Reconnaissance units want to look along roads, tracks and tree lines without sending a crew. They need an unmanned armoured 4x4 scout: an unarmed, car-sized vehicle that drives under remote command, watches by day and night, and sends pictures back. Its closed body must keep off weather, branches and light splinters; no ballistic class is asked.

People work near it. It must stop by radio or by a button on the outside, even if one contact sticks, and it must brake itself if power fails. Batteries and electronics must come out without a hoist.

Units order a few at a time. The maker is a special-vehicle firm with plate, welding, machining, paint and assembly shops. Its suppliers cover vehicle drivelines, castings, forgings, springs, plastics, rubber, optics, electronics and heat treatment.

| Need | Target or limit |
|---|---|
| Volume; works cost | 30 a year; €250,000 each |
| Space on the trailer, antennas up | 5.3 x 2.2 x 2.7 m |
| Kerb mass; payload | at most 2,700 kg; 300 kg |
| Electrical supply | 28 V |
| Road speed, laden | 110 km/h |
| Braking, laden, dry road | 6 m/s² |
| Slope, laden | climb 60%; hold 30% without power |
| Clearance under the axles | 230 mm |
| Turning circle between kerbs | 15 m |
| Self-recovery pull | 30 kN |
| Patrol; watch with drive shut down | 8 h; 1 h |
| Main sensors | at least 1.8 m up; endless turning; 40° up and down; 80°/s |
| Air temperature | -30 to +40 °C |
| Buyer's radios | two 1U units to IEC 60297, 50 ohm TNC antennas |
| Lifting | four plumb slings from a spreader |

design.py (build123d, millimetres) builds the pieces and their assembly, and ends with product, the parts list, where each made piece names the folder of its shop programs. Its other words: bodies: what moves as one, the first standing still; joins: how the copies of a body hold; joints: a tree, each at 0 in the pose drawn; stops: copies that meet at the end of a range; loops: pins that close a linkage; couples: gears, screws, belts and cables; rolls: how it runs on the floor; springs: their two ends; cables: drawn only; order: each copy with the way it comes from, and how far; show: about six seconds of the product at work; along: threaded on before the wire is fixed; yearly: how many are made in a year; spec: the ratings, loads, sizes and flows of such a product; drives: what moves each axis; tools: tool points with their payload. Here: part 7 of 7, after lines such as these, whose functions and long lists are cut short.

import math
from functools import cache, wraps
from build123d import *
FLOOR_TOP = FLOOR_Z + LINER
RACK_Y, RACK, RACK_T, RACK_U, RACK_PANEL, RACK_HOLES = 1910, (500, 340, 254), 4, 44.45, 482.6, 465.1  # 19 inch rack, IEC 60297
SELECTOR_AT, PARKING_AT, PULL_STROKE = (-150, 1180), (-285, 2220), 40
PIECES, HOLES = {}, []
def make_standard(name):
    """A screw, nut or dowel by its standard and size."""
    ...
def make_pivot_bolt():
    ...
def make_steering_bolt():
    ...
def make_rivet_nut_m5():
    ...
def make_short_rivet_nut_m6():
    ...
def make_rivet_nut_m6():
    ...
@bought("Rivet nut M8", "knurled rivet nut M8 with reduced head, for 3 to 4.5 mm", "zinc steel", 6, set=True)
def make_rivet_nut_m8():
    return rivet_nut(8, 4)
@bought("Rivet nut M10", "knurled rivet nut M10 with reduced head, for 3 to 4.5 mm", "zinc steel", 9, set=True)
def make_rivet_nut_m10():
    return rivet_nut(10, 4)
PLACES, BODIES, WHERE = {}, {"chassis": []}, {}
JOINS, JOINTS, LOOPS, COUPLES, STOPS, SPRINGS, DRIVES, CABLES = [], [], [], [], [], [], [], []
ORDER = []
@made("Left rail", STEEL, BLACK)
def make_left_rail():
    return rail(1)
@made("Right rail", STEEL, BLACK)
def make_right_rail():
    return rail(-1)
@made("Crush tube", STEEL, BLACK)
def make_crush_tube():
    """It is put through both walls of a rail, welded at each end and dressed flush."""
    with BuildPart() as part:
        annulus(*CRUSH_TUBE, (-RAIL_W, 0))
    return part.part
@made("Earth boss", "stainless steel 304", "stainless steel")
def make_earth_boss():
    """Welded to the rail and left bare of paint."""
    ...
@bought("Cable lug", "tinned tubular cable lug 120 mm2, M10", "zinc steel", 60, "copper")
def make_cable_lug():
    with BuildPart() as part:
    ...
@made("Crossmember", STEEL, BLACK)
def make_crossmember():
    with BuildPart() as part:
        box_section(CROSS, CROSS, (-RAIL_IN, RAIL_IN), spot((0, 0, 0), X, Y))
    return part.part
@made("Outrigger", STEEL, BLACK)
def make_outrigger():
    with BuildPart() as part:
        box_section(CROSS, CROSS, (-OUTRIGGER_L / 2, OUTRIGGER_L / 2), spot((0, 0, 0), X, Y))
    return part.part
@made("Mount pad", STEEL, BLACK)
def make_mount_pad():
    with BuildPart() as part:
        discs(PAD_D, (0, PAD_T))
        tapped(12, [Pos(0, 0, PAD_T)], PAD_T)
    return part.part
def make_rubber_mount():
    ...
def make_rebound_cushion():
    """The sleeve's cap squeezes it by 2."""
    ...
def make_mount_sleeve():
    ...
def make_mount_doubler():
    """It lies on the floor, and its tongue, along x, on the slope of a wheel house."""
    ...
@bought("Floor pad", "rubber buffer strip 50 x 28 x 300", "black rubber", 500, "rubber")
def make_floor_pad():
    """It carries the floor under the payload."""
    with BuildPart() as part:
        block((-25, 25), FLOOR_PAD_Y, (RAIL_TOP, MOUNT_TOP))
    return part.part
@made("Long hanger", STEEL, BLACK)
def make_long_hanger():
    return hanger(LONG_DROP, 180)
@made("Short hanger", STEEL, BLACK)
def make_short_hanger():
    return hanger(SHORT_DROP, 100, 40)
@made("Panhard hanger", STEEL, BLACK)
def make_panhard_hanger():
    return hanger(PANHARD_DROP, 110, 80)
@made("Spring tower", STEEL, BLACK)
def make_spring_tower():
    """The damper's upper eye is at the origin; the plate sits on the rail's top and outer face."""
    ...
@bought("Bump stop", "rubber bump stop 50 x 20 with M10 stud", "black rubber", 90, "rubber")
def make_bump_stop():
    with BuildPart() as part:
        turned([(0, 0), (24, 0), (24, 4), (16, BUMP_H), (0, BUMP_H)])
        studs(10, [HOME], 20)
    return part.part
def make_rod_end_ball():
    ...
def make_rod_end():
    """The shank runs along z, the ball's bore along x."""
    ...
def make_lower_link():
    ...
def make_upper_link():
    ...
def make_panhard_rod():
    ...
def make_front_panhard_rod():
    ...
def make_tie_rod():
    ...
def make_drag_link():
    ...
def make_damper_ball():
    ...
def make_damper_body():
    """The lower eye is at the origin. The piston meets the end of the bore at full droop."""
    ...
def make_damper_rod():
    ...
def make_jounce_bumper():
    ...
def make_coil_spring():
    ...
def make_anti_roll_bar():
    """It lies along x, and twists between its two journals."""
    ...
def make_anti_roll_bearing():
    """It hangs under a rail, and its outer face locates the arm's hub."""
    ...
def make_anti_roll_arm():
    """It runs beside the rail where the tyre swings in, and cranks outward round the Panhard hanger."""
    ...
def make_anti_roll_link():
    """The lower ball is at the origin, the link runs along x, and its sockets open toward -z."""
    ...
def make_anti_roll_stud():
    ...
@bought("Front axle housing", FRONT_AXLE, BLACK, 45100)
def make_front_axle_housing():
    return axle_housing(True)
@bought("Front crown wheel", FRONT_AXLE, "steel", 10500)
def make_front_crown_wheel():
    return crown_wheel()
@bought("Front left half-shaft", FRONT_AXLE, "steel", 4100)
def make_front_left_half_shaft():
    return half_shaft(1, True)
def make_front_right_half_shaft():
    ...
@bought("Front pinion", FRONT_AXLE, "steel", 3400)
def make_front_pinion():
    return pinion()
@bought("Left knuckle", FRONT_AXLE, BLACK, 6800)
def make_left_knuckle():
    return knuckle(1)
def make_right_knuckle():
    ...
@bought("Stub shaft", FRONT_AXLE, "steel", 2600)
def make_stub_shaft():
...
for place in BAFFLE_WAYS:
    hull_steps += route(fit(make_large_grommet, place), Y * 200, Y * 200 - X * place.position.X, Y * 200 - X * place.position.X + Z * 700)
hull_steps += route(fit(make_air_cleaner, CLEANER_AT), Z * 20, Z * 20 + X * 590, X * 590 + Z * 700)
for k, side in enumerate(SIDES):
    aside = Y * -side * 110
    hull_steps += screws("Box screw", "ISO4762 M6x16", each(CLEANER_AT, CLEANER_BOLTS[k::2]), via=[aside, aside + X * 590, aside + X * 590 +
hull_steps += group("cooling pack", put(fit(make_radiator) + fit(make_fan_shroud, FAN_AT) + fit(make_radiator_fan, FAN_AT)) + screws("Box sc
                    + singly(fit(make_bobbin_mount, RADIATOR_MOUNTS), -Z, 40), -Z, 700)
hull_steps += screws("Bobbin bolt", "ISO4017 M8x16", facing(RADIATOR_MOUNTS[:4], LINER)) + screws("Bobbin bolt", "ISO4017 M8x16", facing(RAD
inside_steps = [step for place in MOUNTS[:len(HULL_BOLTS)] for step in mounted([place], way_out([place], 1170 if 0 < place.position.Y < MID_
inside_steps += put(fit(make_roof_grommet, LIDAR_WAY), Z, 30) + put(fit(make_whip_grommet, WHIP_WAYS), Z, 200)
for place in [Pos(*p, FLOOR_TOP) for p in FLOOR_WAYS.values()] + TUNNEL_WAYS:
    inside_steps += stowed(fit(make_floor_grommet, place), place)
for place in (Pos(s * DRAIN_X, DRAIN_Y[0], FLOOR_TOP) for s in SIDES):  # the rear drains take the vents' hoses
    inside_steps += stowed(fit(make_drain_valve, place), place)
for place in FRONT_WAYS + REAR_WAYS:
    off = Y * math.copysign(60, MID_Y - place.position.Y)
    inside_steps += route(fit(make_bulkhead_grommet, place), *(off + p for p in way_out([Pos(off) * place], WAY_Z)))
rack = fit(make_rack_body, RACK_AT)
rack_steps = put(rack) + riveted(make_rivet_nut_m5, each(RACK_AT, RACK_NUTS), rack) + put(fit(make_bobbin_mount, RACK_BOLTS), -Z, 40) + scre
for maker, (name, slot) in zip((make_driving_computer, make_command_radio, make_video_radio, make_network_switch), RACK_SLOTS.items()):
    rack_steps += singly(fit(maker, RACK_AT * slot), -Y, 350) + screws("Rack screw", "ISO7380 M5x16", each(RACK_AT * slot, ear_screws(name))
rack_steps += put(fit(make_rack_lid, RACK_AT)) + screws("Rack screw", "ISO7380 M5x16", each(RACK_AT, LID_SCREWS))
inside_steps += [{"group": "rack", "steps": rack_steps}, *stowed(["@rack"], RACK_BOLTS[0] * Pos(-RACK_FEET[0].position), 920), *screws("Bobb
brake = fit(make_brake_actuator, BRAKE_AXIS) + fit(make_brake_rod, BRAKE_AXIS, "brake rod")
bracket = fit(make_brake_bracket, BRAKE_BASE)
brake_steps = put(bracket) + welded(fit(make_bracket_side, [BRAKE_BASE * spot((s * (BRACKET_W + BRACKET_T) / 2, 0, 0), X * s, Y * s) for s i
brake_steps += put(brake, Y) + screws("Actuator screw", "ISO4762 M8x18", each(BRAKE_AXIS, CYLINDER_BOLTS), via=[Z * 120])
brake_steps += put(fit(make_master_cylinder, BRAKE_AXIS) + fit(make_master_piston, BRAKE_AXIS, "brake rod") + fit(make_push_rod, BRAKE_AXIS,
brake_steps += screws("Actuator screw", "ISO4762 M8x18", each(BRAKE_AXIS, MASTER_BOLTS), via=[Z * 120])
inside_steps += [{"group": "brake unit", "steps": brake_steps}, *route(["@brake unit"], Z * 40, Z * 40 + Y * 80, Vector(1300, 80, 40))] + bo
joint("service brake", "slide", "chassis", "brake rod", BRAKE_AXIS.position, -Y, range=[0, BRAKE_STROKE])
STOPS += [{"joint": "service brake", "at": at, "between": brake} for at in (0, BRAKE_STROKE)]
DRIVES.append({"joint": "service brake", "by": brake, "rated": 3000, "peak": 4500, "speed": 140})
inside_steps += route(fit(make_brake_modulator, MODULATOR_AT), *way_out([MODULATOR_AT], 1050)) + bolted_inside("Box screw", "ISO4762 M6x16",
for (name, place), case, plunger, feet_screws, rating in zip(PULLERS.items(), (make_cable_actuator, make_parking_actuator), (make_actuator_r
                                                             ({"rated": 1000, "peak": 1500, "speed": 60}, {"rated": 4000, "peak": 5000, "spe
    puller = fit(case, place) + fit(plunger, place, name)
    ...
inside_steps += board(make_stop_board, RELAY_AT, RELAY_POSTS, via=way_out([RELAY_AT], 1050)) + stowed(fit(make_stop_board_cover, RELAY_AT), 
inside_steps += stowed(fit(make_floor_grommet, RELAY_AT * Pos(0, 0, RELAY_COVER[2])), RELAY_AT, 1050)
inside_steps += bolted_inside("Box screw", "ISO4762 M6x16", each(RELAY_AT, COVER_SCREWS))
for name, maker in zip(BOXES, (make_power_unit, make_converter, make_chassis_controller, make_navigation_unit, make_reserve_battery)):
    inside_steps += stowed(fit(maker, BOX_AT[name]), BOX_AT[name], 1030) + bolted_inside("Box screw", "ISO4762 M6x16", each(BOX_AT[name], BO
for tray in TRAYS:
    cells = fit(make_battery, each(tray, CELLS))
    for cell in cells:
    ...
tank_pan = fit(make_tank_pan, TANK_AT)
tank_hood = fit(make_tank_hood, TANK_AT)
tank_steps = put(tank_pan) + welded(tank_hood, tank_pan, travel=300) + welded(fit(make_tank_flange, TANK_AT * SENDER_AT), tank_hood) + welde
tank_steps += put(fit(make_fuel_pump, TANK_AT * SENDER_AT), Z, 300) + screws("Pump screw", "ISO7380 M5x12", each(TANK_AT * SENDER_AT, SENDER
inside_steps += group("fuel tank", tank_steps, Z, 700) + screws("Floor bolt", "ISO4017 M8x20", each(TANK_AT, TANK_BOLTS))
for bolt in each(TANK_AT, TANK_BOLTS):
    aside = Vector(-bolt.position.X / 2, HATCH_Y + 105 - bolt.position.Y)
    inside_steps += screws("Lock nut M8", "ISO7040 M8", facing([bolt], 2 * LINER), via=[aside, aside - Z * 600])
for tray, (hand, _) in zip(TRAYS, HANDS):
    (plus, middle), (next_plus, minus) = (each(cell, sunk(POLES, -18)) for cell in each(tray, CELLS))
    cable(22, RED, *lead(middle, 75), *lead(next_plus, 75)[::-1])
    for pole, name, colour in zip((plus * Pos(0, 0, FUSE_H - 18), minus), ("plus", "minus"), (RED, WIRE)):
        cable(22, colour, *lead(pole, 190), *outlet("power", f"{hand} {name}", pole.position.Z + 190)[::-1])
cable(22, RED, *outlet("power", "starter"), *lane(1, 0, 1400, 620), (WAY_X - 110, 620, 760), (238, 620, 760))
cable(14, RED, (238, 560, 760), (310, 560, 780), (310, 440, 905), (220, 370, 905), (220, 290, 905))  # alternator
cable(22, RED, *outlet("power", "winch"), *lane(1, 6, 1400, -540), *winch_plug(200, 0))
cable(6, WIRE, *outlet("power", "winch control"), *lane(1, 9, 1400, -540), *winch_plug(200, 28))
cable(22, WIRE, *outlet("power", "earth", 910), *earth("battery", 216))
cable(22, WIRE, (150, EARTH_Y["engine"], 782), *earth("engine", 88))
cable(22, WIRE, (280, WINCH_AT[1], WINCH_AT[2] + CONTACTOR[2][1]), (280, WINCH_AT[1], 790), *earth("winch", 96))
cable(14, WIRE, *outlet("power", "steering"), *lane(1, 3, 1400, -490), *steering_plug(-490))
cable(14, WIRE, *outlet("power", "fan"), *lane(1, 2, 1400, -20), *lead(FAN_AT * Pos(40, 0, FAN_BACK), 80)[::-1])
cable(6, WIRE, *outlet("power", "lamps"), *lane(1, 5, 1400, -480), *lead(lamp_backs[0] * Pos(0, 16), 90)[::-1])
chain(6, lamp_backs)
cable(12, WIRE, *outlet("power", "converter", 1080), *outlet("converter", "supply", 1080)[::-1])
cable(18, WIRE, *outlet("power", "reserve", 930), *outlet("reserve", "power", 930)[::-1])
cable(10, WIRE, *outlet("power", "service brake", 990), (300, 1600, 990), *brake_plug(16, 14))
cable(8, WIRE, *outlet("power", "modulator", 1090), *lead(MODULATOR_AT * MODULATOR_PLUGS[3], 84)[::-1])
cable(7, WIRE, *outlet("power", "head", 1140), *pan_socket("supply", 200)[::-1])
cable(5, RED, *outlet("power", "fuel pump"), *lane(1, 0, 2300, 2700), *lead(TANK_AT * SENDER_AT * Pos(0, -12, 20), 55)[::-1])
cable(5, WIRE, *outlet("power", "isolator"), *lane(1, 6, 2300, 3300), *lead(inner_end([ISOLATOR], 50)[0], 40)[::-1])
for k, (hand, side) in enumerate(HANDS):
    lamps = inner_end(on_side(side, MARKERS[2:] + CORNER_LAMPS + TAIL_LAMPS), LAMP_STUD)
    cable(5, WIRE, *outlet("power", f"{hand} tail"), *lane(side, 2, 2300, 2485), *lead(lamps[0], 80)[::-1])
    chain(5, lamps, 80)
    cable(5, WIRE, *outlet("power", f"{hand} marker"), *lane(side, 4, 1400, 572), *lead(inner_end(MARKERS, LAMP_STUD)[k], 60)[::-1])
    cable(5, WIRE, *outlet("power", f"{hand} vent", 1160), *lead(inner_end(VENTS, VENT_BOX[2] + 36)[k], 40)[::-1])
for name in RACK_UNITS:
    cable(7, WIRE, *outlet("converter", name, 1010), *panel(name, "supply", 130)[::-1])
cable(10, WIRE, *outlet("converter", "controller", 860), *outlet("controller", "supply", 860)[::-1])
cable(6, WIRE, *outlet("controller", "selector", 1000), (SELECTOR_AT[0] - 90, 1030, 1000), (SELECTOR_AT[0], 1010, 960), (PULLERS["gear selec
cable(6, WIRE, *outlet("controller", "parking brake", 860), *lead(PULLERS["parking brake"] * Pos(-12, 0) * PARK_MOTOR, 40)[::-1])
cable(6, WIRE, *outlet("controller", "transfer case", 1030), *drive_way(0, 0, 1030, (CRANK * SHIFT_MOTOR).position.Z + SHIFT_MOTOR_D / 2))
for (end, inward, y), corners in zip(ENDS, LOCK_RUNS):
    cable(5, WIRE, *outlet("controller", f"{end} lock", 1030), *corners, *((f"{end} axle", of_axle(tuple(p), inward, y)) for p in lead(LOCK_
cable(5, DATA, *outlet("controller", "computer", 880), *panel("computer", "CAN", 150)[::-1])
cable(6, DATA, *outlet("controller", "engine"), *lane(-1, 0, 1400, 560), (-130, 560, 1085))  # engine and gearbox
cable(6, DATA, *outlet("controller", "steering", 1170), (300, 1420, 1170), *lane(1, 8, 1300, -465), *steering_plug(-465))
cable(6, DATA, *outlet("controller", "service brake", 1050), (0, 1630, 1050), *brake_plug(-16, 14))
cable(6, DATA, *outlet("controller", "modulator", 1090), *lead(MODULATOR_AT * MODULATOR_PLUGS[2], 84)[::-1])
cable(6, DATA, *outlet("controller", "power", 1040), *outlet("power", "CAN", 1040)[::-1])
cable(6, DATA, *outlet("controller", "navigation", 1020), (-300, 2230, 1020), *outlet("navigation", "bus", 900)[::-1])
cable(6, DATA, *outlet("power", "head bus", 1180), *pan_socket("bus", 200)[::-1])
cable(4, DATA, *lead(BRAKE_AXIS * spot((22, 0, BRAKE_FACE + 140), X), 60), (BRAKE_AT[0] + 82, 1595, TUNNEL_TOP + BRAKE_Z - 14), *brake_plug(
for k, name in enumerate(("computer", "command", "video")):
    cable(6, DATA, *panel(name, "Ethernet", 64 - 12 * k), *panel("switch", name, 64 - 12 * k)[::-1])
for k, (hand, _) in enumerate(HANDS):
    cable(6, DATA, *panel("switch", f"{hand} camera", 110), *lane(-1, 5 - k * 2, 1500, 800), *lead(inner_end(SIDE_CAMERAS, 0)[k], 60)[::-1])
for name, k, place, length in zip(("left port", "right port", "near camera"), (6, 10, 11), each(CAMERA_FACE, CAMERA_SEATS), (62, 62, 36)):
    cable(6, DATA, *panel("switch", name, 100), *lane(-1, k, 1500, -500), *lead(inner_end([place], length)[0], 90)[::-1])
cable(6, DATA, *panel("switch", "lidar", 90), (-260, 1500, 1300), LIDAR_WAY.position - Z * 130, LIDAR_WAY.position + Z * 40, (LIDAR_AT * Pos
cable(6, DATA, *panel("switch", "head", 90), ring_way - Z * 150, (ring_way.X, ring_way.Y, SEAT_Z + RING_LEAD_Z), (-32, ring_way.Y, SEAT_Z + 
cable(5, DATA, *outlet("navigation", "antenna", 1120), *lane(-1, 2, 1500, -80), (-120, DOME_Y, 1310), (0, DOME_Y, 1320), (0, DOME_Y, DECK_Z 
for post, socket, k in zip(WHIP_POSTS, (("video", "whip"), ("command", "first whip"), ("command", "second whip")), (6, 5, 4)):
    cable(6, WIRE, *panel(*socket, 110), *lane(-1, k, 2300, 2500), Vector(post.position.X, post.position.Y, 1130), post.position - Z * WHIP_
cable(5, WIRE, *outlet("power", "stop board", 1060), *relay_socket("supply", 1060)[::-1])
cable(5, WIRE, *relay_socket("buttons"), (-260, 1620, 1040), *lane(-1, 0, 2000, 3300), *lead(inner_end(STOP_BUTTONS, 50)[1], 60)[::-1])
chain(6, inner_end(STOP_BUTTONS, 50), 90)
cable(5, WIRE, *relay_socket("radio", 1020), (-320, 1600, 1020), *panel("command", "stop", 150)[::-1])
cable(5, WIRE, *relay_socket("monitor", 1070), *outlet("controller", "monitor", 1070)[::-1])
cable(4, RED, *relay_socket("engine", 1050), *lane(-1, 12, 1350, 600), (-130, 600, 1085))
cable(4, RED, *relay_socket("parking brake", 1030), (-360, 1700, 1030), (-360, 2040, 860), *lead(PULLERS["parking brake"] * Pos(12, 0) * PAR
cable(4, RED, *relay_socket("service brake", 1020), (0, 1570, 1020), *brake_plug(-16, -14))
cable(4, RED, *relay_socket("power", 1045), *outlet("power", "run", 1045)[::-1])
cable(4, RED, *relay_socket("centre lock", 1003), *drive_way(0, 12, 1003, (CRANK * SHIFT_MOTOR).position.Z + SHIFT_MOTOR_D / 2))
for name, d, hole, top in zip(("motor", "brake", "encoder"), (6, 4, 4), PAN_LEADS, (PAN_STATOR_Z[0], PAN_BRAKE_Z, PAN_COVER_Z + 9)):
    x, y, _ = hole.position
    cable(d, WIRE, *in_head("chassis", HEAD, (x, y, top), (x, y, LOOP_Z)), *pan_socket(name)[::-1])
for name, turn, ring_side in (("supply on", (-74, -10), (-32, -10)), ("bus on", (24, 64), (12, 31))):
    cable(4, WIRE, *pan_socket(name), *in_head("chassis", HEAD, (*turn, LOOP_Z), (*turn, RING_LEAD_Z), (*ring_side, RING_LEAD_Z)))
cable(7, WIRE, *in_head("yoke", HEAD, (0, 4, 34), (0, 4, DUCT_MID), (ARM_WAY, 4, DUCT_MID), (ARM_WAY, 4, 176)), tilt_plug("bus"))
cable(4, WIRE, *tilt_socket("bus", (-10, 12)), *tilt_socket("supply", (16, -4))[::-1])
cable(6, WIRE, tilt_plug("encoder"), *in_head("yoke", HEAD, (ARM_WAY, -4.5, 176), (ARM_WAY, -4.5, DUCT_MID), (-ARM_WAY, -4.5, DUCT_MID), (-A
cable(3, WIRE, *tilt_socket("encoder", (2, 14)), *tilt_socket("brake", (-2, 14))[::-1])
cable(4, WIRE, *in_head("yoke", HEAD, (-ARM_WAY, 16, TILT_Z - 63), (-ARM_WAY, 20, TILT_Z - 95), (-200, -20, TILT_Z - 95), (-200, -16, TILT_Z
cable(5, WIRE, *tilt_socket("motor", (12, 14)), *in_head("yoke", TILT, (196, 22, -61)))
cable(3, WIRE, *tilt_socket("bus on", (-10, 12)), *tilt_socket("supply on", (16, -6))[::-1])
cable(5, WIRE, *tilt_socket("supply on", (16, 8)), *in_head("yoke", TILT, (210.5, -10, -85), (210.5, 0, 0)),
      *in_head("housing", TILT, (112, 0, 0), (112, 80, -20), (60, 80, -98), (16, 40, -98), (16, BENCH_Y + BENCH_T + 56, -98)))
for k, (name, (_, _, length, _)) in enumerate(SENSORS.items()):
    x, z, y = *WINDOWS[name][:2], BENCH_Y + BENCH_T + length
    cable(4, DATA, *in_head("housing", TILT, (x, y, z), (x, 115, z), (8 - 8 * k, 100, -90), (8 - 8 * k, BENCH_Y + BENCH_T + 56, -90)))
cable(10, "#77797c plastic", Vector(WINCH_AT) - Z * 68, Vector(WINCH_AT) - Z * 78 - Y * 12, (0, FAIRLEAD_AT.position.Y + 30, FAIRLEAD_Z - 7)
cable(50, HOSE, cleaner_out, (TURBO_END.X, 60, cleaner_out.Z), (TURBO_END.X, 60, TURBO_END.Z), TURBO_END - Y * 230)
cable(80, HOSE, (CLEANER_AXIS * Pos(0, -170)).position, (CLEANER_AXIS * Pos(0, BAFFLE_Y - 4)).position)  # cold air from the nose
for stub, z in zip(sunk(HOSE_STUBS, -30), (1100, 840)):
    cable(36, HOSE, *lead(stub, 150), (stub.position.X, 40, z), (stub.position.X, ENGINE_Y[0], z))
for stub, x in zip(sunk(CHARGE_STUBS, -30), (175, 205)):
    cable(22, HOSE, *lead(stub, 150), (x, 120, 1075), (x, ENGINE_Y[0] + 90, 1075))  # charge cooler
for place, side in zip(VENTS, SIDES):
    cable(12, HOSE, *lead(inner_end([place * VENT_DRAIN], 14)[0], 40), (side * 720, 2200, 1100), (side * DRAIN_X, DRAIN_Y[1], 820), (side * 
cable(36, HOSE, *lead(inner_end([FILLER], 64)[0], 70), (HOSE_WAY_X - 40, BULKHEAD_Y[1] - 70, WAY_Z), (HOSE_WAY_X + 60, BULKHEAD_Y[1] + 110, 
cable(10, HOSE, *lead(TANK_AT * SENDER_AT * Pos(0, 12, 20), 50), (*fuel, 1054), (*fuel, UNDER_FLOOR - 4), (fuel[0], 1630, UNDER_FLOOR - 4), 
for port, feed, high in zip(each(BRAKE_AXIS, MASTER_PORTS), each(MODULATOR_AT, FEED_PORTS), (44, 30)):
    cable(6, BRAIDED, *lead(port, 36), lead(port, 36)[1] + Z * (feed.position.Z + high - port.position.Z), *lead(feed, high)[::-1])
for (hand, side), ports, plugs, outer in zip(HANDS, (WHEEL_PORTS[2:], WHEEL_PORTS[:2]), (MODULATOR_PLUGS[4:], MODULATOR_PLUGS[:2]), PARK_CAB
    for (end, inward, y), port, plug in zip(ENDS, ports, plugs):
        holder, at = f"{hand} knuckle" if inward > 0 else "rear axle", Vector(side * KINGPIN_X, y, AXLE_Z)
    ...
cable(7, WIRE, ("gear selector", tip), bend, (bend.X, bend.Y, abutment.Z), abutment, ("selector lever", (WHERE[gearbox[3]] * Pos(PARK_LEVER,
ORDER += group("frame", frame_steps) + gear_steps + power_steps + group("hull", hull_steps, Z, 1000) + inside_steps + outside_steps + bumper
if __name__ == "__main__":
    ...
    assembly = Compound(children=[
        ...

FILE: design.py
        *[place * make_caliper() for place in PLACES["Caliper"]],  # Caliper
        *[place * make_brake_disc() for place in PLACES["Brake disc"]],  # Brake disc
        *[place * make_standard("ISO4017 M12x30") for place in PLACES["Caliper bolt"]],  # Caliper bolt
        *[place * make_rim() for place in PLACES["Rim"]],  # Rim
        *[place * make_tyre() for place in PLACES["Tyre"]],  # Tyre
        *[place * make_wheel_nut() for place in PLACES["Wheel nut"]],  # Wheel nut
        *[place * make_front_right_half_shaft() for place in PLACES["Front right half-shaft"]],  # Front right half-shaft
        *[place * make_right_knuckle() for place in PLACES["Right knuckle"]],  # Right knuckle
        *[place * make_damper_body() for place in PLACES["Damper body"]],  # Damper body
        *[place * make_damper_rod() for place in PLACES["Damper rod"]],  # Damper rod
        *[place * make_coil_spring() for place in PLACES["Coil spring"]],  # Coil spring
        *[place * make_damper_ball() for place in PLACES["Damper ball"]],  # Damper ball
        *[place * make_jounce_bumper() for place in PLACES["Jounce bumper"]],  # Jounce bumper
        *[place * make_pivot_bolt() for place in PLACES["Pivot bolt"]],  # Pivot bolt
        *[place * make_standard("ISO7040 M16") for place in PLACES["Pivot nut"]],  # Pivot nut
        *[place * make_upper_link() for place in PLACES["Upper link"]],  # Upper link
        *[place * make_rod_end() for place in PLACES["Rod end"]],  # Rod end
        *[place * make_rod_end_ball() for place in PLACES["Rod end ball"]],  # Rod end ball
        *[place * make_standard("ISO4035 M20x1.5") for place in PLACES["Jam nut"]],  # Jam nut
        *[place * make_front_panhard_rod() for place in PLACES["Front Panhard rod"]],  # Front Panhard rod
        *[place * make_lower_link() for place in PLACES["Lower link"]],  # Lower link
        *[place * make_rear_axle_housing() for place in PLACES["Rear axle housing"]],  # Rear axle housing
        *[place * make_rear_pinion() for place in PLACES["Rear pinion"]],  # Rear pinion
        *[place * make_rear_crown_wheel() for place in PLACES["Rear crown wheel"]],  # Rear crown wheel
        *[place * make_rear_left_half_shaft() for place in PLACES["Rear left half-shaft"]],  # Rear left half-shaft
        *[place * make_left_rear_caliper() for place in PLACES["Left rear caliper"]],  # Left rear caliper
        *[place * make_parking_lever() for place in PLACES["Parking lever"]],  # Parking lever
        *[place * make_rear_right_half_shaft() for place in PLACES["Rear right half-shaft"]],  # Rear right half-shaft
        *[place * make_right_rear_caliper() for place in PLACES["Right rear caliper"]],  # Right rear caliper
        *[place * make_panhard_rod() for place in PLACES["Panhard rod"]],  # Panhard rod
        *[place * make_steering_gear() for place in PLACES["Steering gear"]],  # Steering gear
        *[place * make_steering_shaft() for place in PLACES["Steering shaft"]],  # Steering shaft
        *[place * make_standard("ISO4017 M12x100") for place in PLACES["Steering gear bolt"]],  # Steering gear bolt
        *[place * make_standard("ISO7040 M12") for place in PLACES["Lock nut M12"]],  # Lock nut M12
        *[place * make_pitman_arm() for place in PLACES["Pitman arm"]],  # Pitman arm
        *[place * make_pitman_washer() for place in PLACES["Pitman washer"]],  # Pitman washer
        *[place * make_drag_link() for place in PLACES["Drag link"]],  # Drag link
        *[place * make_tie_rod() for place in PLACES["Tie rod"]],  # Tie rod
        *[place * make_steering_bolt() for place in PLACES["Steering bolt"]],  # Steering bolt
        *[place * make_anti_roll_bar() for place in PLACES["Anti-roll bar"]],  # Anti-roll bar
        *[place * make_anti_roll_arm() for place in PLACES["Anti-roll arm"]],  # Anti-roll arm
        *[place * make_anti_roll_bearing() for place in PLACES["Anti-roll bearing"]],  # Anti-roll bearing
        *[place * make_anti_roll_link() for place in PLACES["Anti-roll link"]],  # Anti-roll link
        *[place * make_anti_roll_stud() for place in PLACES["Anti-roll stud"]],  # Anti-roll stud
        *[place * make_standard("ISO4017 M10x30") for place in PLACES["Anti-roll bearing bolt"]],  # Anti-roll bearing bolt
        *[place * make_standard("ISO4017 M10x20") for place in PLACES["Anti-roll arm bolt"]],  # Anti-roll arm bolt
        *[place * make_standard("ISO7040 M14") for place in PLACES["Anti-roll link nut"]],  # Anti-roll link nut
        *[place * make_rubber_mount() for place in PLACES["Rubber mount"]],  # Rubber mount
        *[place * make_engine() for place in PLACES["Engine"]],  # Engine
        *[place * make_crankshaft() for place in PLACES["Crankshaft"]],  # Crankshaft
        *[place * make_gearbox() for place in PLACES["Gearbox"]],  # Gearbox
        *[place * make_torque_converter() for place in PLACES["Torque converter"]],  # Torque converter

        *[place * make_gearbox_output() for place in PLACES["Gearbox output"]],  # Gearbox output
        *[place * make_selector_lever() for place in PLACES["Selector lever"]],  # Selector lever
        *[place * make_transfer_case() for place in PLACES["Transfer case"]],  # Transfer case
        *[place * make_transfer_input() for place in PLACES["Transfer input"]],  # Transfer input
        *[place * make_transfer_idler() for place in PLACES["Transfer idler"]],  # Transfer idler
        *[place * make_transfer_output() for place in PLACES["Transfer output"]],  # Transfer output
        *[place * make_output_shaft() for place in PLACES["Output shaft"]],  # Output shaft
        *[place * make_standard("ISO4017 M10x30") for place in PLACES["Bell housing bolt"]],  # Bell housing bolt
        *[place * make_rebound_cushion() for place in PLACES["Rebound cushion"]],  # Rebound cushion
        *[place * make_mount_sleeve() for place in PLACES["Mount sleeve"]],  # Mount sleeve
        *[place * make_standard("ISO4017 M12x55") for place in PLACES["Engine mount bolt"]],  # Engine mount bolt
        *[place * make_flange_yoke() for place in PLACES["Flange yoke"]],  # Flange yoke
        *[place * make_shaft_cross() for place in PLACES["Shaft cross"]],  # Shaft cross
        *[place * make_slip_yoke() for place in PLACES["Slip yoke"]],  # Slip yoke
        *[place * make_shaft_tube() for place in PLACES["Shaft tube"]],  # Shaft tube
        *[place * make_standard("ISO4017 M12x25") for place in PLACES["Shaft bolt"]],  # Shaft bolt
        *[place * make_floor() for place in PLACES["Floor"]],  # Floor
        *[place * make_nose_shelf() for place in PLACES["Nose shelf"]],  # Nose shelf
        *[place * make_short_rivet_nut_m6() for place in PLACES["Short rivet nut M6"]],  # Short rivet nut M6
        *[place * make_front_wheel_wall() for place in PLACES["Front wheel wall"]],  # Front wheel wall
        *[place * make_rear_wheel_wall() for place in PLACES["Rear wheel wall"]],  # Rear wheel wall
        *[place * make_left_front_wheel_house() for place in PLACES["Left front wheel house"]],  # Left front wheel house
        *[place * make_right_front_wheel_house() for place in PLACES["Right front wheel house"]],  # Right front wheel house
        *[place * make_rear_wheel_house() for place in PLACES["Rear wheel house"]],  # Rear wheel house
        *[place * make_radiator_baffle() for place in PLACES["Radiator baffle"]],  # Radiator baffle
        *[place * make_radiator_stay() for place in PLACES["Radiator stay"]],  # Radiator stay
        *[place * make_mount_doubler() for place in PLACES["Mount doubler"]],  # Mount doubler
        *[place * make_front_bulkhead() for place in PLACES["Front bulkhead"]],  # Front bulkhead
        *[place * make_rear_bulkhead() for place in PLACES["Rear bulkhead"]],  # Rear bulkhead
        *[place * make_tunnel() for place in PLACES["Tunnel"]],  # Tunnel
        *[place * make_tunnel_end() for place in PLACES["Tunnel end"]],  # Tunnel end
        *[place * make_seal_ledge() for place in PLACES["Seal ledge"]],  # Seal ledge
        *[place * make_left_side_plate() for place in PLACES["Left side plate"]],  # Left side plate
        *[place * make_left_cheek() for place in PLACES["Left cheek"]],  # Left cheek
        *[place * make_door_lip() for place in PLACES["Door lip"]],  # Door lip
        *[place * make_eye_backing() for place in PLACES["Eye backing"]],  # Eye backing
        *[place * make_leaf_backing() for place in PLACES["Leaf backing"]],  # Leaf backing
        *[place * make_tie_down() for place in PLACES["Tie-down"]],  # Tie-down
        *[place * make_right_side_plate() for place in PLACES["Right side plate"]],  # Right side plate
        *[place * make_right_cheek() for place in PLACES["Right cheek"]],  # Right cheek
        *[place * make_filler_neck() for place in PLACES["Filler neck"]],  # Filler neck
        *[place * make_fascia() for place in PLACES["Fascia"]],  # Fascia
        *[place * make_lamp_sleeve() for place in PLACES["Lamp sleeve"]],  # Lamp sleeve
        *[place * make_glacis() for place in PLACES["Glacis"]],  # Glacis
        *[place * make_beak_plate() for place in PLACES["Beak plate"]],  # Beak plate
        *[place * make_nose_boss() for place in PLACES["Nose boss"]],  # Nose boss
        *[place * make_foredeck() for place in PLACES["Foredeck"]],  # Foredeck
        *[place * make_tail_plate() for place in PLACES["Tail plate"]],  # Tail plate
        *[place * make_roof() for place in PLACES["Roof"]],  # Roof
        *[place * make_roof_rib() for place in PLACES["Roof rib"]],  # Roof rib
        *[place * make_corner_plate() for place in PLACES["Corner plate"]],  # Corner plate
        *[place * make_plinth_half() for place in PLACES["Plinth half"]],  # Plinth half
        *[place * make_plinth_top() for place in PLACES["Plinth top"]],  # Plinth top
        *[place * make_lidar_post() for place in PLACES["Lidar post"]],  # Lidar post
        *[place * make_lidar_gusset() for place in PLACES["Lidar gusset"]],  # Lidar gusset
        *[place * make_lidar_shelf() for place in PLACES["Lidar shelf"]],  # Lidar shelf
        *[place * make_short_whip_post() for place in PLACES["Short whip post"]],  # Short whip post
        *[place * make_outer_whip_post() for place in PLACES["Outer whip post"]],  # Outer whip post
        *[place * make_inner_whip_post() for place in PLACES["Inner whip post"]],  # Inner whip post
        *[place * make_strut_lug() for place in PLACES["Strut lug"]],  # Strut lug
        *[place * make_rivet_nut_m6() for place in PLACES["Rivet nut M6"]],  # Rivet nut M6
        *[place * make_rivet_nut_m5() for place in PLACES["Rivet nut M5"]],  # Rivet nut M5
        *[place * make_lamp() for place in PLACES["Lamp"]],  # Lamp
        *[place * make_lamp_lens() for place in PLACES["Lamp lens"]],  # Lamp lens
        *[place * make_standard("ISO4762 M4x12") for place in PLACES["Lamp screw"]],  # Lamp screw
        *[place * make_nose_gasket() for place in PLACES["Nose gasket"]],  # Nose gasket
        *[place * make_nose_plate() for place in PLACES["Nose plate"]],  # Nose plate
        *[place * make_nose_hook() for place in PLACES["Nose hook"]],  # Nose hook
        *[place * make_nose_washer() for place in PLACES["Nose washer"]],  # Nose washer
        *[place * make_standard("ISO7380 M8x25") for place in PLACES["Nose screw"]],  # Nose screw
        *[place * make_camera_flange() for place in PLACES["Camera flange"]],  # Camera flange
        *[place * make_camera_hood() for place in PLACES["Camera hood"]],  # Camera hood
        *[place * make_hood_cheek() for place in PLACES["Hood cheek"]],  # Hood cheek
        *[place * make_camera_port() for place in PLACES["Camera port"]],  # Camera port
        *[place * make_port_glass() for place in PLACES["Port glass"]],  # Port glass
        *[place * make_camera_bar() for place in PLACES["Camera bar"]],  # Camera bar
        *[place * make_standard("ISO4762 M4x16") for place in PLACES["Port screw"]],  # Port screw
        *[place * make_driving_camera() for place in PLACES["Driving camera"]],  # Driving camera
        *[place * make_near_camera() for place in PLACES["Near camera"]],  # Near camera
        *[place * make_standard("ISO4762 M4x14") for place in PLACES["Ear screw"]],  # Ear screw
        *[place * make_camera_bezel() for place in PLACES["Camera bezel"]],  # Camera bezel
        *[place * make_standard("ISO7380 M4x8") for place in PLACES["Bezel screw"]],  # Bezel screw
        *[place * make_standard("ISO7380 M6x16") for place in PLACES["Flange screw"]],  # Flange screw
        *[place * make_eye_base() for place in PLACES["Eye base"]],  # Eye base
        *[place * make_lifting_loop() for place in PLACES["Lifting loop"]],  # Lifting loop
        *[place * make_standard("ISO4017 M10x25") for place in PLACES["Eye bolt"]],  # Eye bolt
        *[place * make_marker_lamp() for place in PLACES["Marker lamp"]],  # Marker lamp
        *[place * make_corner_lamp() for place in PLACES["Corner lamp"]],  # Corner lamp
        *[place * make_stop_button() for place in PLACES["Stop button"]],  # Stop button
        *[place * make_isolator() for place in PLACES["Isolator"]],  # Isolator
        *[place * make_filler_seal() for place in PLACES["Filler seal"]],  # Filler seal
        *[place * make_filler_cover() for place in PLACES["Filler cover"]],  # Filler cover
        *[place * make_panel_nut() for place in PLACES["Panel nut"]],  # Panel nut
        *[place * make_side_camera() for place in PLACES["Side camera"]],  # Side camera
        *[place * make_side_camera_lens() for place in PLACES["Side camera lens"]],  # Side camera lens
        *[place * make_standard("ISO7380 M5x16") for place in PLACES["Camera screw"]],  # Camera screw
        *[place * make_lidar() for place in PLACES["Lidar"]],  # Lidar
        *[place * make_lidar_window() for place in PLACES["Lidar window"]],  # Lidar window
        *[place * make_standard("ISO7380 M5x10") for place in PLACES["Lidar screw"]],  # Lidar screw
        *[place * make_visor() for place in PLACES["Visor"]],  # Visor
        *[place * make_white_whip() for place in PLACES["White whip"]],  # White whip
        *[place * make_dark_whip() for place in PLACES["Dark whip"]],  # Dark whip
        *[place * make_standard("ISO4762 M6x12") for place in PLACES["Whip screw"]],  # Whip screw
        *[place * make_bonnet_gasket() for place in PLACES["Bonnet gasket"]],  # Bonnet gasket
        *[place * make_bonnet() for place in PLACES["Bonnet"]],  # Bonnet
        *[place * make_satellite_antenna() for place in PLACES["Satellite antenna"]],  # Satellite antenna
        *[place * make_standard("ISO7380 M6x12") for place in PLACES["Dome screw"]],  # Dome screw
        *[place * make_standard("ISO7380 M8x25") for place in PLACES["Hatch screw"]],  # Hatch screw
        *[place * make_hatch_gasket() for place in PLACES["Hatch gasket"]],  # Hatch gasket
        *[place * make_tank_hatch() for place in PLACES["Tank hatch"]],  # Tank hatch
        *[place * make_left_door() for place in PLACES["Left door"]],  # Left door
        *[place * make_latch_body() for place in PLACES["Latch body"]],  # Latch body
        *[place * make_latch_shaft() for place in PLACES["Latch shaft"]],  # Latch shaft
        *[place * make_strut_rod() for place in PLACES["Strut rod"]],  # Strut rod
        *[place * make_strut_tube() for place in PLACES["Strut tube"]],  # Strut tube
        *[place * make_ball_stud() for place in PLACES["Ball stud"]],  # Ball stud
        *[place * make_strap_backing() for place in PLACES["Strap backing"]],  # Strap backing
        *[place * make_hinge_strap() for place in PLACES["Hinge strap"]],  # Hinge strap
        *[place * make_standard("ISO7380 M8x30") for place in PLACES["Hinge screw"]],  # Hinge screw
        *[place * make_door_seal() for place in PLACES["Door seal"]],  # Door seal
        *[place * make_hinge_leaf() for place in PLACES["Hinge leaf"]],  # Hinge leaf
        *[place * make_hinge_pin() for place in PLACES["Hinge pin"]],  # Hinge pin
        *[place * make_latch_tongue() for place in PLACES["Latch tongue"]],  # Latch tongue
        *[place * make_latch_screw() for place in PLACES["Latch screw"]],  # Latch screw
        *[place * make_right_door() for place in PLACES["Right door"]],  # Right door
        *[place * make_vent_box() for place in PLACES["Vent box"]],  # Vent box
        *[place * make_vent_filter() for place in PLACES["Vent filter"]],  # Vent filter
        *[place * make_vent_grille() for place in PLACES["Vent grille"]],  # Vent grille
        *[place * make_vent_fan() for place in PLACES["Vent fan"]],  # Vent fan
        *[place * make_standard("ISO4762 M4x50") for place in PLACES["Fan screw"]],  # Fan screw
        *[place * make_vent_frame() for place in PLACES["Vent frame"]],  # Vent frame
        *[place * make_standard("ISO7380 M6x20") for place in PLACES["Vent screw"]],  # Vent screw
        *[place * make_bumper_centre() for place in PLACES["Bumper centre"]],  # Bumper centre
        *[place * make_bumper_top() for place in PLACES["Bumper top"]],  # Bumper top
        *[place * make_left_bumper_beam() for place in PLACES["Left bumper beam"]],  # Left bumper beam
        *[place * make_left_bumper_wing() for place in PLACES["Left bumper wing"]],  # Left bumper wing
        *[place * make_bumper_bracket() for place in PLACES["Bumper bracket"]],  # Bumper bracket
        *[place * make_right_bumper_beam() for place in PLACES["Right bumper beam"]],  # Right bumper beam
        *[place * make_right_bumper_wing() for place in PLACES["Right bumper wing"]],  # Right bumper wing
        *[place * make_fairlead() for place in PLACES["Fairlead"]],  # Fairlead
        *[place * make_standard("ISO4762 M10x30") for place in PLACES["Fairlead screw"]],  # Fairlead screw
        *[place * make_standard("ISO7040 M10") for place in PLACES["Lock nut M10"]],  # Lock nut M10
        *[place * make_standard("ISO4017 M14x90") for place in PLACES["Bumper bolt"]],  # Bumper bolt

        *[place * make_standard("ISO7040 M14") for place in PLACES["Lock nut M14"]],  # Lock nut M14
        *[place * make_head_seat() for place in PLACES["Head seat"]],  # Head seat
        *[place * make_pedestal() for place in PLACES["Pedestal"]],  # Pedestal
        *[place * make_pan_shaft() for place in PLACES["Pan shaft"]],  # Pan shaft
        *[place * make_pan_stator() for place in PLACES["Pan stator"]],  # Pan stator
        *[place * make_pan_rotor() for place in PLACES["Pan rotor"]],  # Pan rotor
        *[place * make_pan_outer_ring() for place in PLACES["Pan outer ring"]],  # Pan outer ring
        *[place * make_pan_inner_ring() for place in PLACES["Pan inner ring"]],  # Pan inner ring
        *[place * make_standard("ISO4762 M5x35") for place in PLACES["Pan bearing screw"]],  # Pan bearing screw
        *[place * make_standard("ISO4762 M5x35") for place in PLACES["Pan shaft screw"]],  # Pan shaft screw
        *[place * make_pedestal_cap() for place in PLACES["Pedestal cap"]],  # Pedestal cap
        *[place * make_standard("ISO4762 M5x25") for place in PLACES["Pedestal cap screw"]],  # Pedestal cap screw
        *[place * make_pan_seal() for place in PLACES["Pan seal"]],  # Pan seal
        *[place * make_pan_brake_disc() for place in PLACES["Pan brake disc"]],  # Pan brake disc
        *[place * make_pan_brake() for place in PLACES["Pan brake"]],  # Pan brake
        *[place * make_pan_encoder_ring() for place in PLACES["Pan encoder ring"]],  # Pan encoder ring
        *[place * make_pan_cover() for place in PLACES["Pan cover"]],  # Pan cover
        *[place * make_pan_encoder() for place in PLACES["Pan encoder"]],  # Pan encoder
        *[place * make_standard("ISO4762 M3x12") for place in PLACES["Encoder screw"]],  # Encoder screw
        *[place * make_standard("ISO4762 M5x25") for place in PLACES["Pan cover screw"]],  # Pan cover screw
        *[place * make_slip_ring_rotor() for place in PLACES["Slip ring rotor"]],  # Slip ring rotor
        *[place * make_slip_ring() for place in PLACES["Slip ring"]],  # Slip ring
        *[place * make_standard("ISO4762 M3x12") for place in PLACES["Slip ring screw"]],  # Slip ring screw
        *[place * make_board_spacer() for place in PLACES["Board spacer"]],  # Board spacer
        *[place * make_servo_board() for place in PLACES["Servo board"]],  # Servo board
        *[place * make_standard("ISO4762 M3x6") for place in PLACES["Board screw"]],  # Board screw
        *[place * make_servo_cover() for place in PLACES["Servo cover"]],  # Servo cover
        *[place * make_standard("ISO4762 M4x60") for place in PLACES["Servo cover screw"]],  # Servo cover screw
        *[place * make_roof_grommet() for place in PLACES["Roof grommet"]],  # Roof grommet
        *[place * make_standard("ISO2338 8x20") for place in PLACES["Seat dowel"]],  # Seat dowel
        *[place * make_standard("ISO4762 M10x45") for place in PLACES["Head bolt"]],  # Head bolt
        *[place * make_yoke_base() for place in PLACES["Yoke base"]],  # Yoke base
        *[place * make_standard("ISO2338 6x14") for place in PLACES["Yoke dowel"]],  # Yoke dowel
        *[place * make_standard("ISO4762 M8x30") for place in PLACES["Yoke screw"]],  # Yoke screw
        *[place * make_duct_cover() for place in PLACES["Duct cover"]],  # Duct cover
        *[place * make_standard("ISO7380 M4x10") for place in PLACES["Duct screw"]],  # Duct screw
        *[place * make_optical_bench() for place in PLACES["Optical bench"]],  # Optical bench
        *[place * make_thermal_imager() for place in PLACES["Thermal imager"]],  # Thermal imager
        *[place * make_standard("ISO4762 M4x16") for place in PLACES["Sensor screw"]],  # Sensor screw
        *[place * make_zoom_camera() for place in PLACES["Zoom camera"]],  # Zoom camera
        *[place * make_rangefinder() for place in PLACES["Rangefinder"]],  # Rangefinder
        *[place * make_wide_camera() for place in PLACES["Wide camera"]],  # Wide camera
        *[place * make_gyro() for place in PLACES["Gyro"]],  # Gyro
        *[place * make_standard("ISO4762 M4x12") for place in PLACES["Gyro screw"]],  # Gyro screw
        *[place * make_sensor_housing() for place in PLACES["Sensor housing"]],  # Sensor housing
        *[place * make_thermal_window() for place in PLACES["Thermal window"]],  # Thermal window
        *[place * make_zoom_window() for place in PLACES["Zoom window"]],  # Zoom window
        *[place * make_rangefinder_window() for place in PLACES["Rangefinder window"]],  # Rangefinder window
        *[place * make_wide_window() for place in PLACES["Wide window"]],  # Wide window
        *[place * make_sight_glass() for place in PLACES["Sight glass"]],  # Sight glass
        *[place * make_desiccator() for place in PLACES["Desiccator"]],  # Desiccator
        *[place * make_balance_plate() for place in PLACES["Balance plate"]],  # Balance plate
        *[place * make_standard("ISO7380 M6x25") for place in PLACES["Balance screw"]],  # Balance screw
        *[place * make_trunnion() for place in PLACES["Trunnion"]],  # Trunnion
        *[place * make_yoke_arm() for place in PLACES["Yoke arm"]],  # Yoke arm
        *[place * make_standard("ISO2338 4x12") for place in PLACES["Cheek dowel"]],  # Cheek dowel
        *[place * make_left_housing_cheek() for place in PLACES["Left housing cheek"]],  # Left housing cheek
        *[place * make_standard("ISO4762 M5x16") for place in PLACES["Cheek screw"]],  # Cheek screw
        *[place * make_standard("ISO4762 M5x14") for place in PLACES["Trunnion screw"]],  # Trunnion screw
        *[place * make_tilt_seal() for place in PLACES["Tilt seal"]],  # Tilt seal
        *[place * make_tilt_inner_ring() for place in PLACES["Tilt inner ring"]],  # Tilt inner ring
        *[place * make_tilt_outer_ring() for place in PLACES["Tilt outer ring"]],  # Tilt outer ring
        *[place * make_standard("ISO7380 M4x8") for place in PLACES["Arm edge screw"]],  # Arm edge screw
        *[place * make_bearing_spacer() for place in PLACES["Bearing spacer"]],  # Bearing spacer
        *[place * make_tilt_stator() for place in PLACES["Tilt stator"]],  # Tilt stator
        *[place * make_tilt_rotor() for place in PLACES["Tilt rotor"]],  # Tilt rotor
        *[place * make_arm_cover() for place in PLACES["Arm cover"]],  # Arm cover
        *[place * make_standard("ISO4762 M4x14") for place in PLACES["Arm cover screw"]],  # Arm cover screw
        *[place * make_right_housing_cheek() for place in PLACES["Right housing cheek"]],  # Right housing cheek
        *[place * make_wave_spring() for place in PLACES["Wave spring"]],  # Wave spring
        *[place * make_tilt_brake_disc() for place in PLACES["Tilt brake disc"]],  # Tilt brake disc
        *[place * make_tilt_brake() for place in PLACES["Tilt brake"]],  # Tilt brake
        *[place * make_tilt_encoder() for place in PLACES["Tilt encoder"]],  # Tilt encoder
        *[place * make_standard("ISO4762 M4x30") for place in PLACES["Brake screw"]],  # Brake screw
        *[place * make_tilt_encoder_ring() for place in PLACES["Tilt encoder ring"]],  # Tilt encoder ring
        *[place * make_cap_post() for place in PLACES["Cap post"]],  # Cap post
        *[place * make_sun_cap() for place in PLACES["Sun cap"]],  # Sun cap
        *[place * make_standard("ISO7380 M5x10") for place in PLACES["Cap screw"]],  # Cap screw
        *[place * make_standard("ISO4762 M8x45") for place in PLACES["Arm screw"]],  # Arm screw
        *[place * make_winch_cradle() for place in PLACES["Winch cradle"]],  # Winch cradle
        *[place * make_cradle_rib() for place in PLACES["Cradle rib"]],  # Cradle rib
        *[place * make_winch() for place in PLACES["Winch"]],  # Winch
        *[place * make_winch_drum() for place in PLACES["Winch drum"]],  # Winch drum
        *[place * make_winch_rope() for place in PLACES["Winch rope"]],  # Winch rope
        *[place * make_standard("ISO4017 M10x25") for place in PLACES["Winch bolt"]],  # Winch bolt
        *[place * make_silencer() for place in PLACES["Silencer"]],  # Silencer
        *[place * make_down_pipe() for place in PLACES["Down pipe"]],  # Down pipe
        *[place * make_exhaust_bellows() for place in PLACES["Exhaust bellows"]],  # Exhaust bellows
        *[place * make_standard("ISO4017 M8x25") for place in PLACES["Silencer bolt"]],  # Silencer bolt
        *[place * make_belly_plate() for place in PLACES["Belly plate"]],  # Belly plate
        *[place * make_skid_plate() for place in PLACES["Skid plate"]],  # Skid plate
        *[place * make_standard("ISO4017 M8x20") for place in PLACES["Guard bolt"]],  # Guard bolt
        *[place * make_battery_tray() for place in PLACES["Battery tray"]],  # Battery tray
        *[place * make_large_grommet() for place in PLACES["Large grommet"]],  # Large grommet
        *[place * make_air_cleaner() for place in PLACES["Air cleaner"]],  # Air cleaner
        *[place * make_standard("ISO4762 M6x16") for place in PLACES["Box screw"]],  # Box screw
        *[place * make_radiator() for place in PLACES["Radiator"]],  # Radiator
        *[place * make_fan_shroud() for place in PLACES["Fan shroud"]],  # Fan shroud
        *[place * make_radiator_fan() for place in PLACES["Radiator fan"]],  # Radiator fan
        *[place * make_bobbin_mount() for place in PLACES["Bobbin mount"]],  # Bobbin mount
        *[place * make_standard("ISO4017 M8x16") for place in PLACES["Bobbin bolt"]],  # Bobbin bolt
        *[place * make_standard("ISO4017 M12x55") for place in PLACES["Hull bolt"]],  # Hull bolt
        *[place * make_whip_grommet() for place in PLACES["Whip grommet"]],  # Whip grommet
        *[place * make_floor_grommet() for place in PLACES["Floor grommet"]],  # Floor grommet

        *[place * make_drain_valve() for place in PLACES["Drain valve"]],  # Drain valve
        *[place * make_bulkhead_grommet() for place in PLACES["Bulkhead grommet"]],  # Bulkhead grommet
        *[place * make_rack_body() for place in PLACES["Rack body"]],  # Rack body
        *[place * make_standard("ISO7040 M8") for place in PLACES["Lock nut M8"]],  # Lock nut M8
        *[place * make_driving_computer() for place in PLACES["Driving computer"]],  # Driving computer
        *[place * make_standard("ISO7380 M5x16") for place in PLACES["Rack screw"]],  # Rack screw
        *[place * make_command_radio() for place in PLACES["Command radio"]],  # Command radio
        *[place * make_video_radio() for place in PLACES["Video radio"]],  # Video radio
        *[place * make_network_switch() for place in PLACES["Network switch"]],  # Network switch
        *[place * make_rack_lid() for place in PLACES["Rack lid"]],  # Rack lid
        *[place * make_brake_actuator() for place in PLACES["Brake actuator"]],  # Brake actuator
        *[place * make_brake_rod() for place in PLACES["Brake rod"]],  # Brake rod
        *[place * make_brake_bracket() for place in PLACES["Brake bracket"]],  # Brake bracket
        *[place * make_bracket_side() for place in PLACES["Bracket side"]],  # Bracket side
        *[place * make_standard("ISO4762 M8x18") for place in PLACES["Actuator screw"]],  # Actuator screw
        *[place * make_master_cylinder() for place in PLACES["Master cylinder"]],  # Master cylinder
        *[place * make_master_piston() for place in PLACES["Master piston"]],  # Master piston
        *[place * make_push_rod() for place in PLACES["Push rod"]],  # Push rod
        *[place * make_brake_modulator() for place in PLACES["Brake modulator"]],  # Brake modulator
        *[place * make_cable_actuator() for place in PLACES["Cable actuator"]],  # Cable actuator
        *[place * make_actuator_rod() for place in PLACES["Actuator rod"]],  # Actuator rod
        *[place * make_parking_actuator() for place in PLACES["Parking actuator"]],  # Parking actuator
        *[place * make_parking_rod() for place in PLACES["Parking rod"]],  # Parking rod
        *[place * make_parking_spring() for place in PLACES["Parking spring"]],  # Parking spring
        *[place * make_stop_board() for place in PLACES["Stop board"]],  # Stop board
        *[place * make_stop_board_cover() for place in PLACES["Stop board cover"]],  # Stop board cover
        *[place * make_power_unit() for place in PLACES["Power unit"]],  # Power unit
        *[place * make_converter() for place in PLACES["Converter"]],  # Converter
        *[place * make_chassis_controller() for place in PLACES["Chassis controller"]],  # Chassis controller
        *[place * make_navigation_unit() for place in PLACES["Navigation unit"]],  # Navigation unit
        *[place * make_reserve_battery() for place in PLACES["Reserve battery"]],  # Reserve battery
        *[place * make_battery() for place in PLACES["Battery"]],  # Battery
        *[place * make_battery_strap() for place in PLACES["Battery strap"]],  # Battery strap
        *[place * make_battery_pad() for place in PLACES["Battery pad"]],  # Battery pad
        *[place * make_battery_fuse() for place in PLACES["Battery fuse"]],  # Battery fuse
        *[place * make_standard("ISO4017 M8x20") for place in PLACES["Floor bolt"]],  # Floor bolt
        *[place * make_tank_pan() for place in PLACES["Tank pan"]],  # Tank pan
        *[place * make_tank_hood() for place in PLACES["Tank hood"]],  # Tank hood
        *[place * make_tank_flange() for place in PLACES["Tank flange"]],  # Tank flange
        *[place * make_tank_neck() for place in PLACES["Tank neck"]],  # Tank neck
        *[place * make_fuel_pump() for place in PLACES["Fuel pump"]],  # Fuel pump
        *[place * make_standard("ISO7380 M5x12") for place in PLACES["Pump screw"]],  # Pump screw
    ])

product = {
    "name": "Unmanned armoured 4x4 scout",
    "yearly": 30,
    "pieces": PIECES, "bodies": BODIES, "joins": JOINS, "joints": JOINTS, "loops": LOOPS, "couples": COUPLES, "stops": STOPS, "springs": SPRINGS,
    "drives": DRIVES, "cables": CABLES, "order": ORDER,
    "rolls": {"along": [0, -1, 0], "wheels": TYRES, "driven_by": "rear left wheel"},
    "tools": [{"on": "Floor-1", "at": [0, RACK_Y, FLOOR_TOP], "payload_kg": 300}],  # it is spread over the floor
    "spec": {"grams": 2400000, "size": [1940, 4770, None], "volts": 28},
    "show": [{"move": {"transfer output": 360, "head pan": 50, **RIDE}, "seconds": 2},
             {"move": {**RIDE, "right steering": 26, "front left suspension": 12, "front right suspension": 12, "head pan": -70, "head tilt": 35}, "seconds": 1.5},
             {"move": {**RIDE, "right steering": -10, "front left suspension": 60, "front right suspension": 60, "head tilt": -20}, "seconds": 1.2},
             {"move": {"right steering": 0, "head pan": 0, "head tilt": 0, "service brake": 30, "parking brake": PULL_STROKE, "gear selector": PULL_STROKE, **RIDE}, "seconds": 1.3}],
}
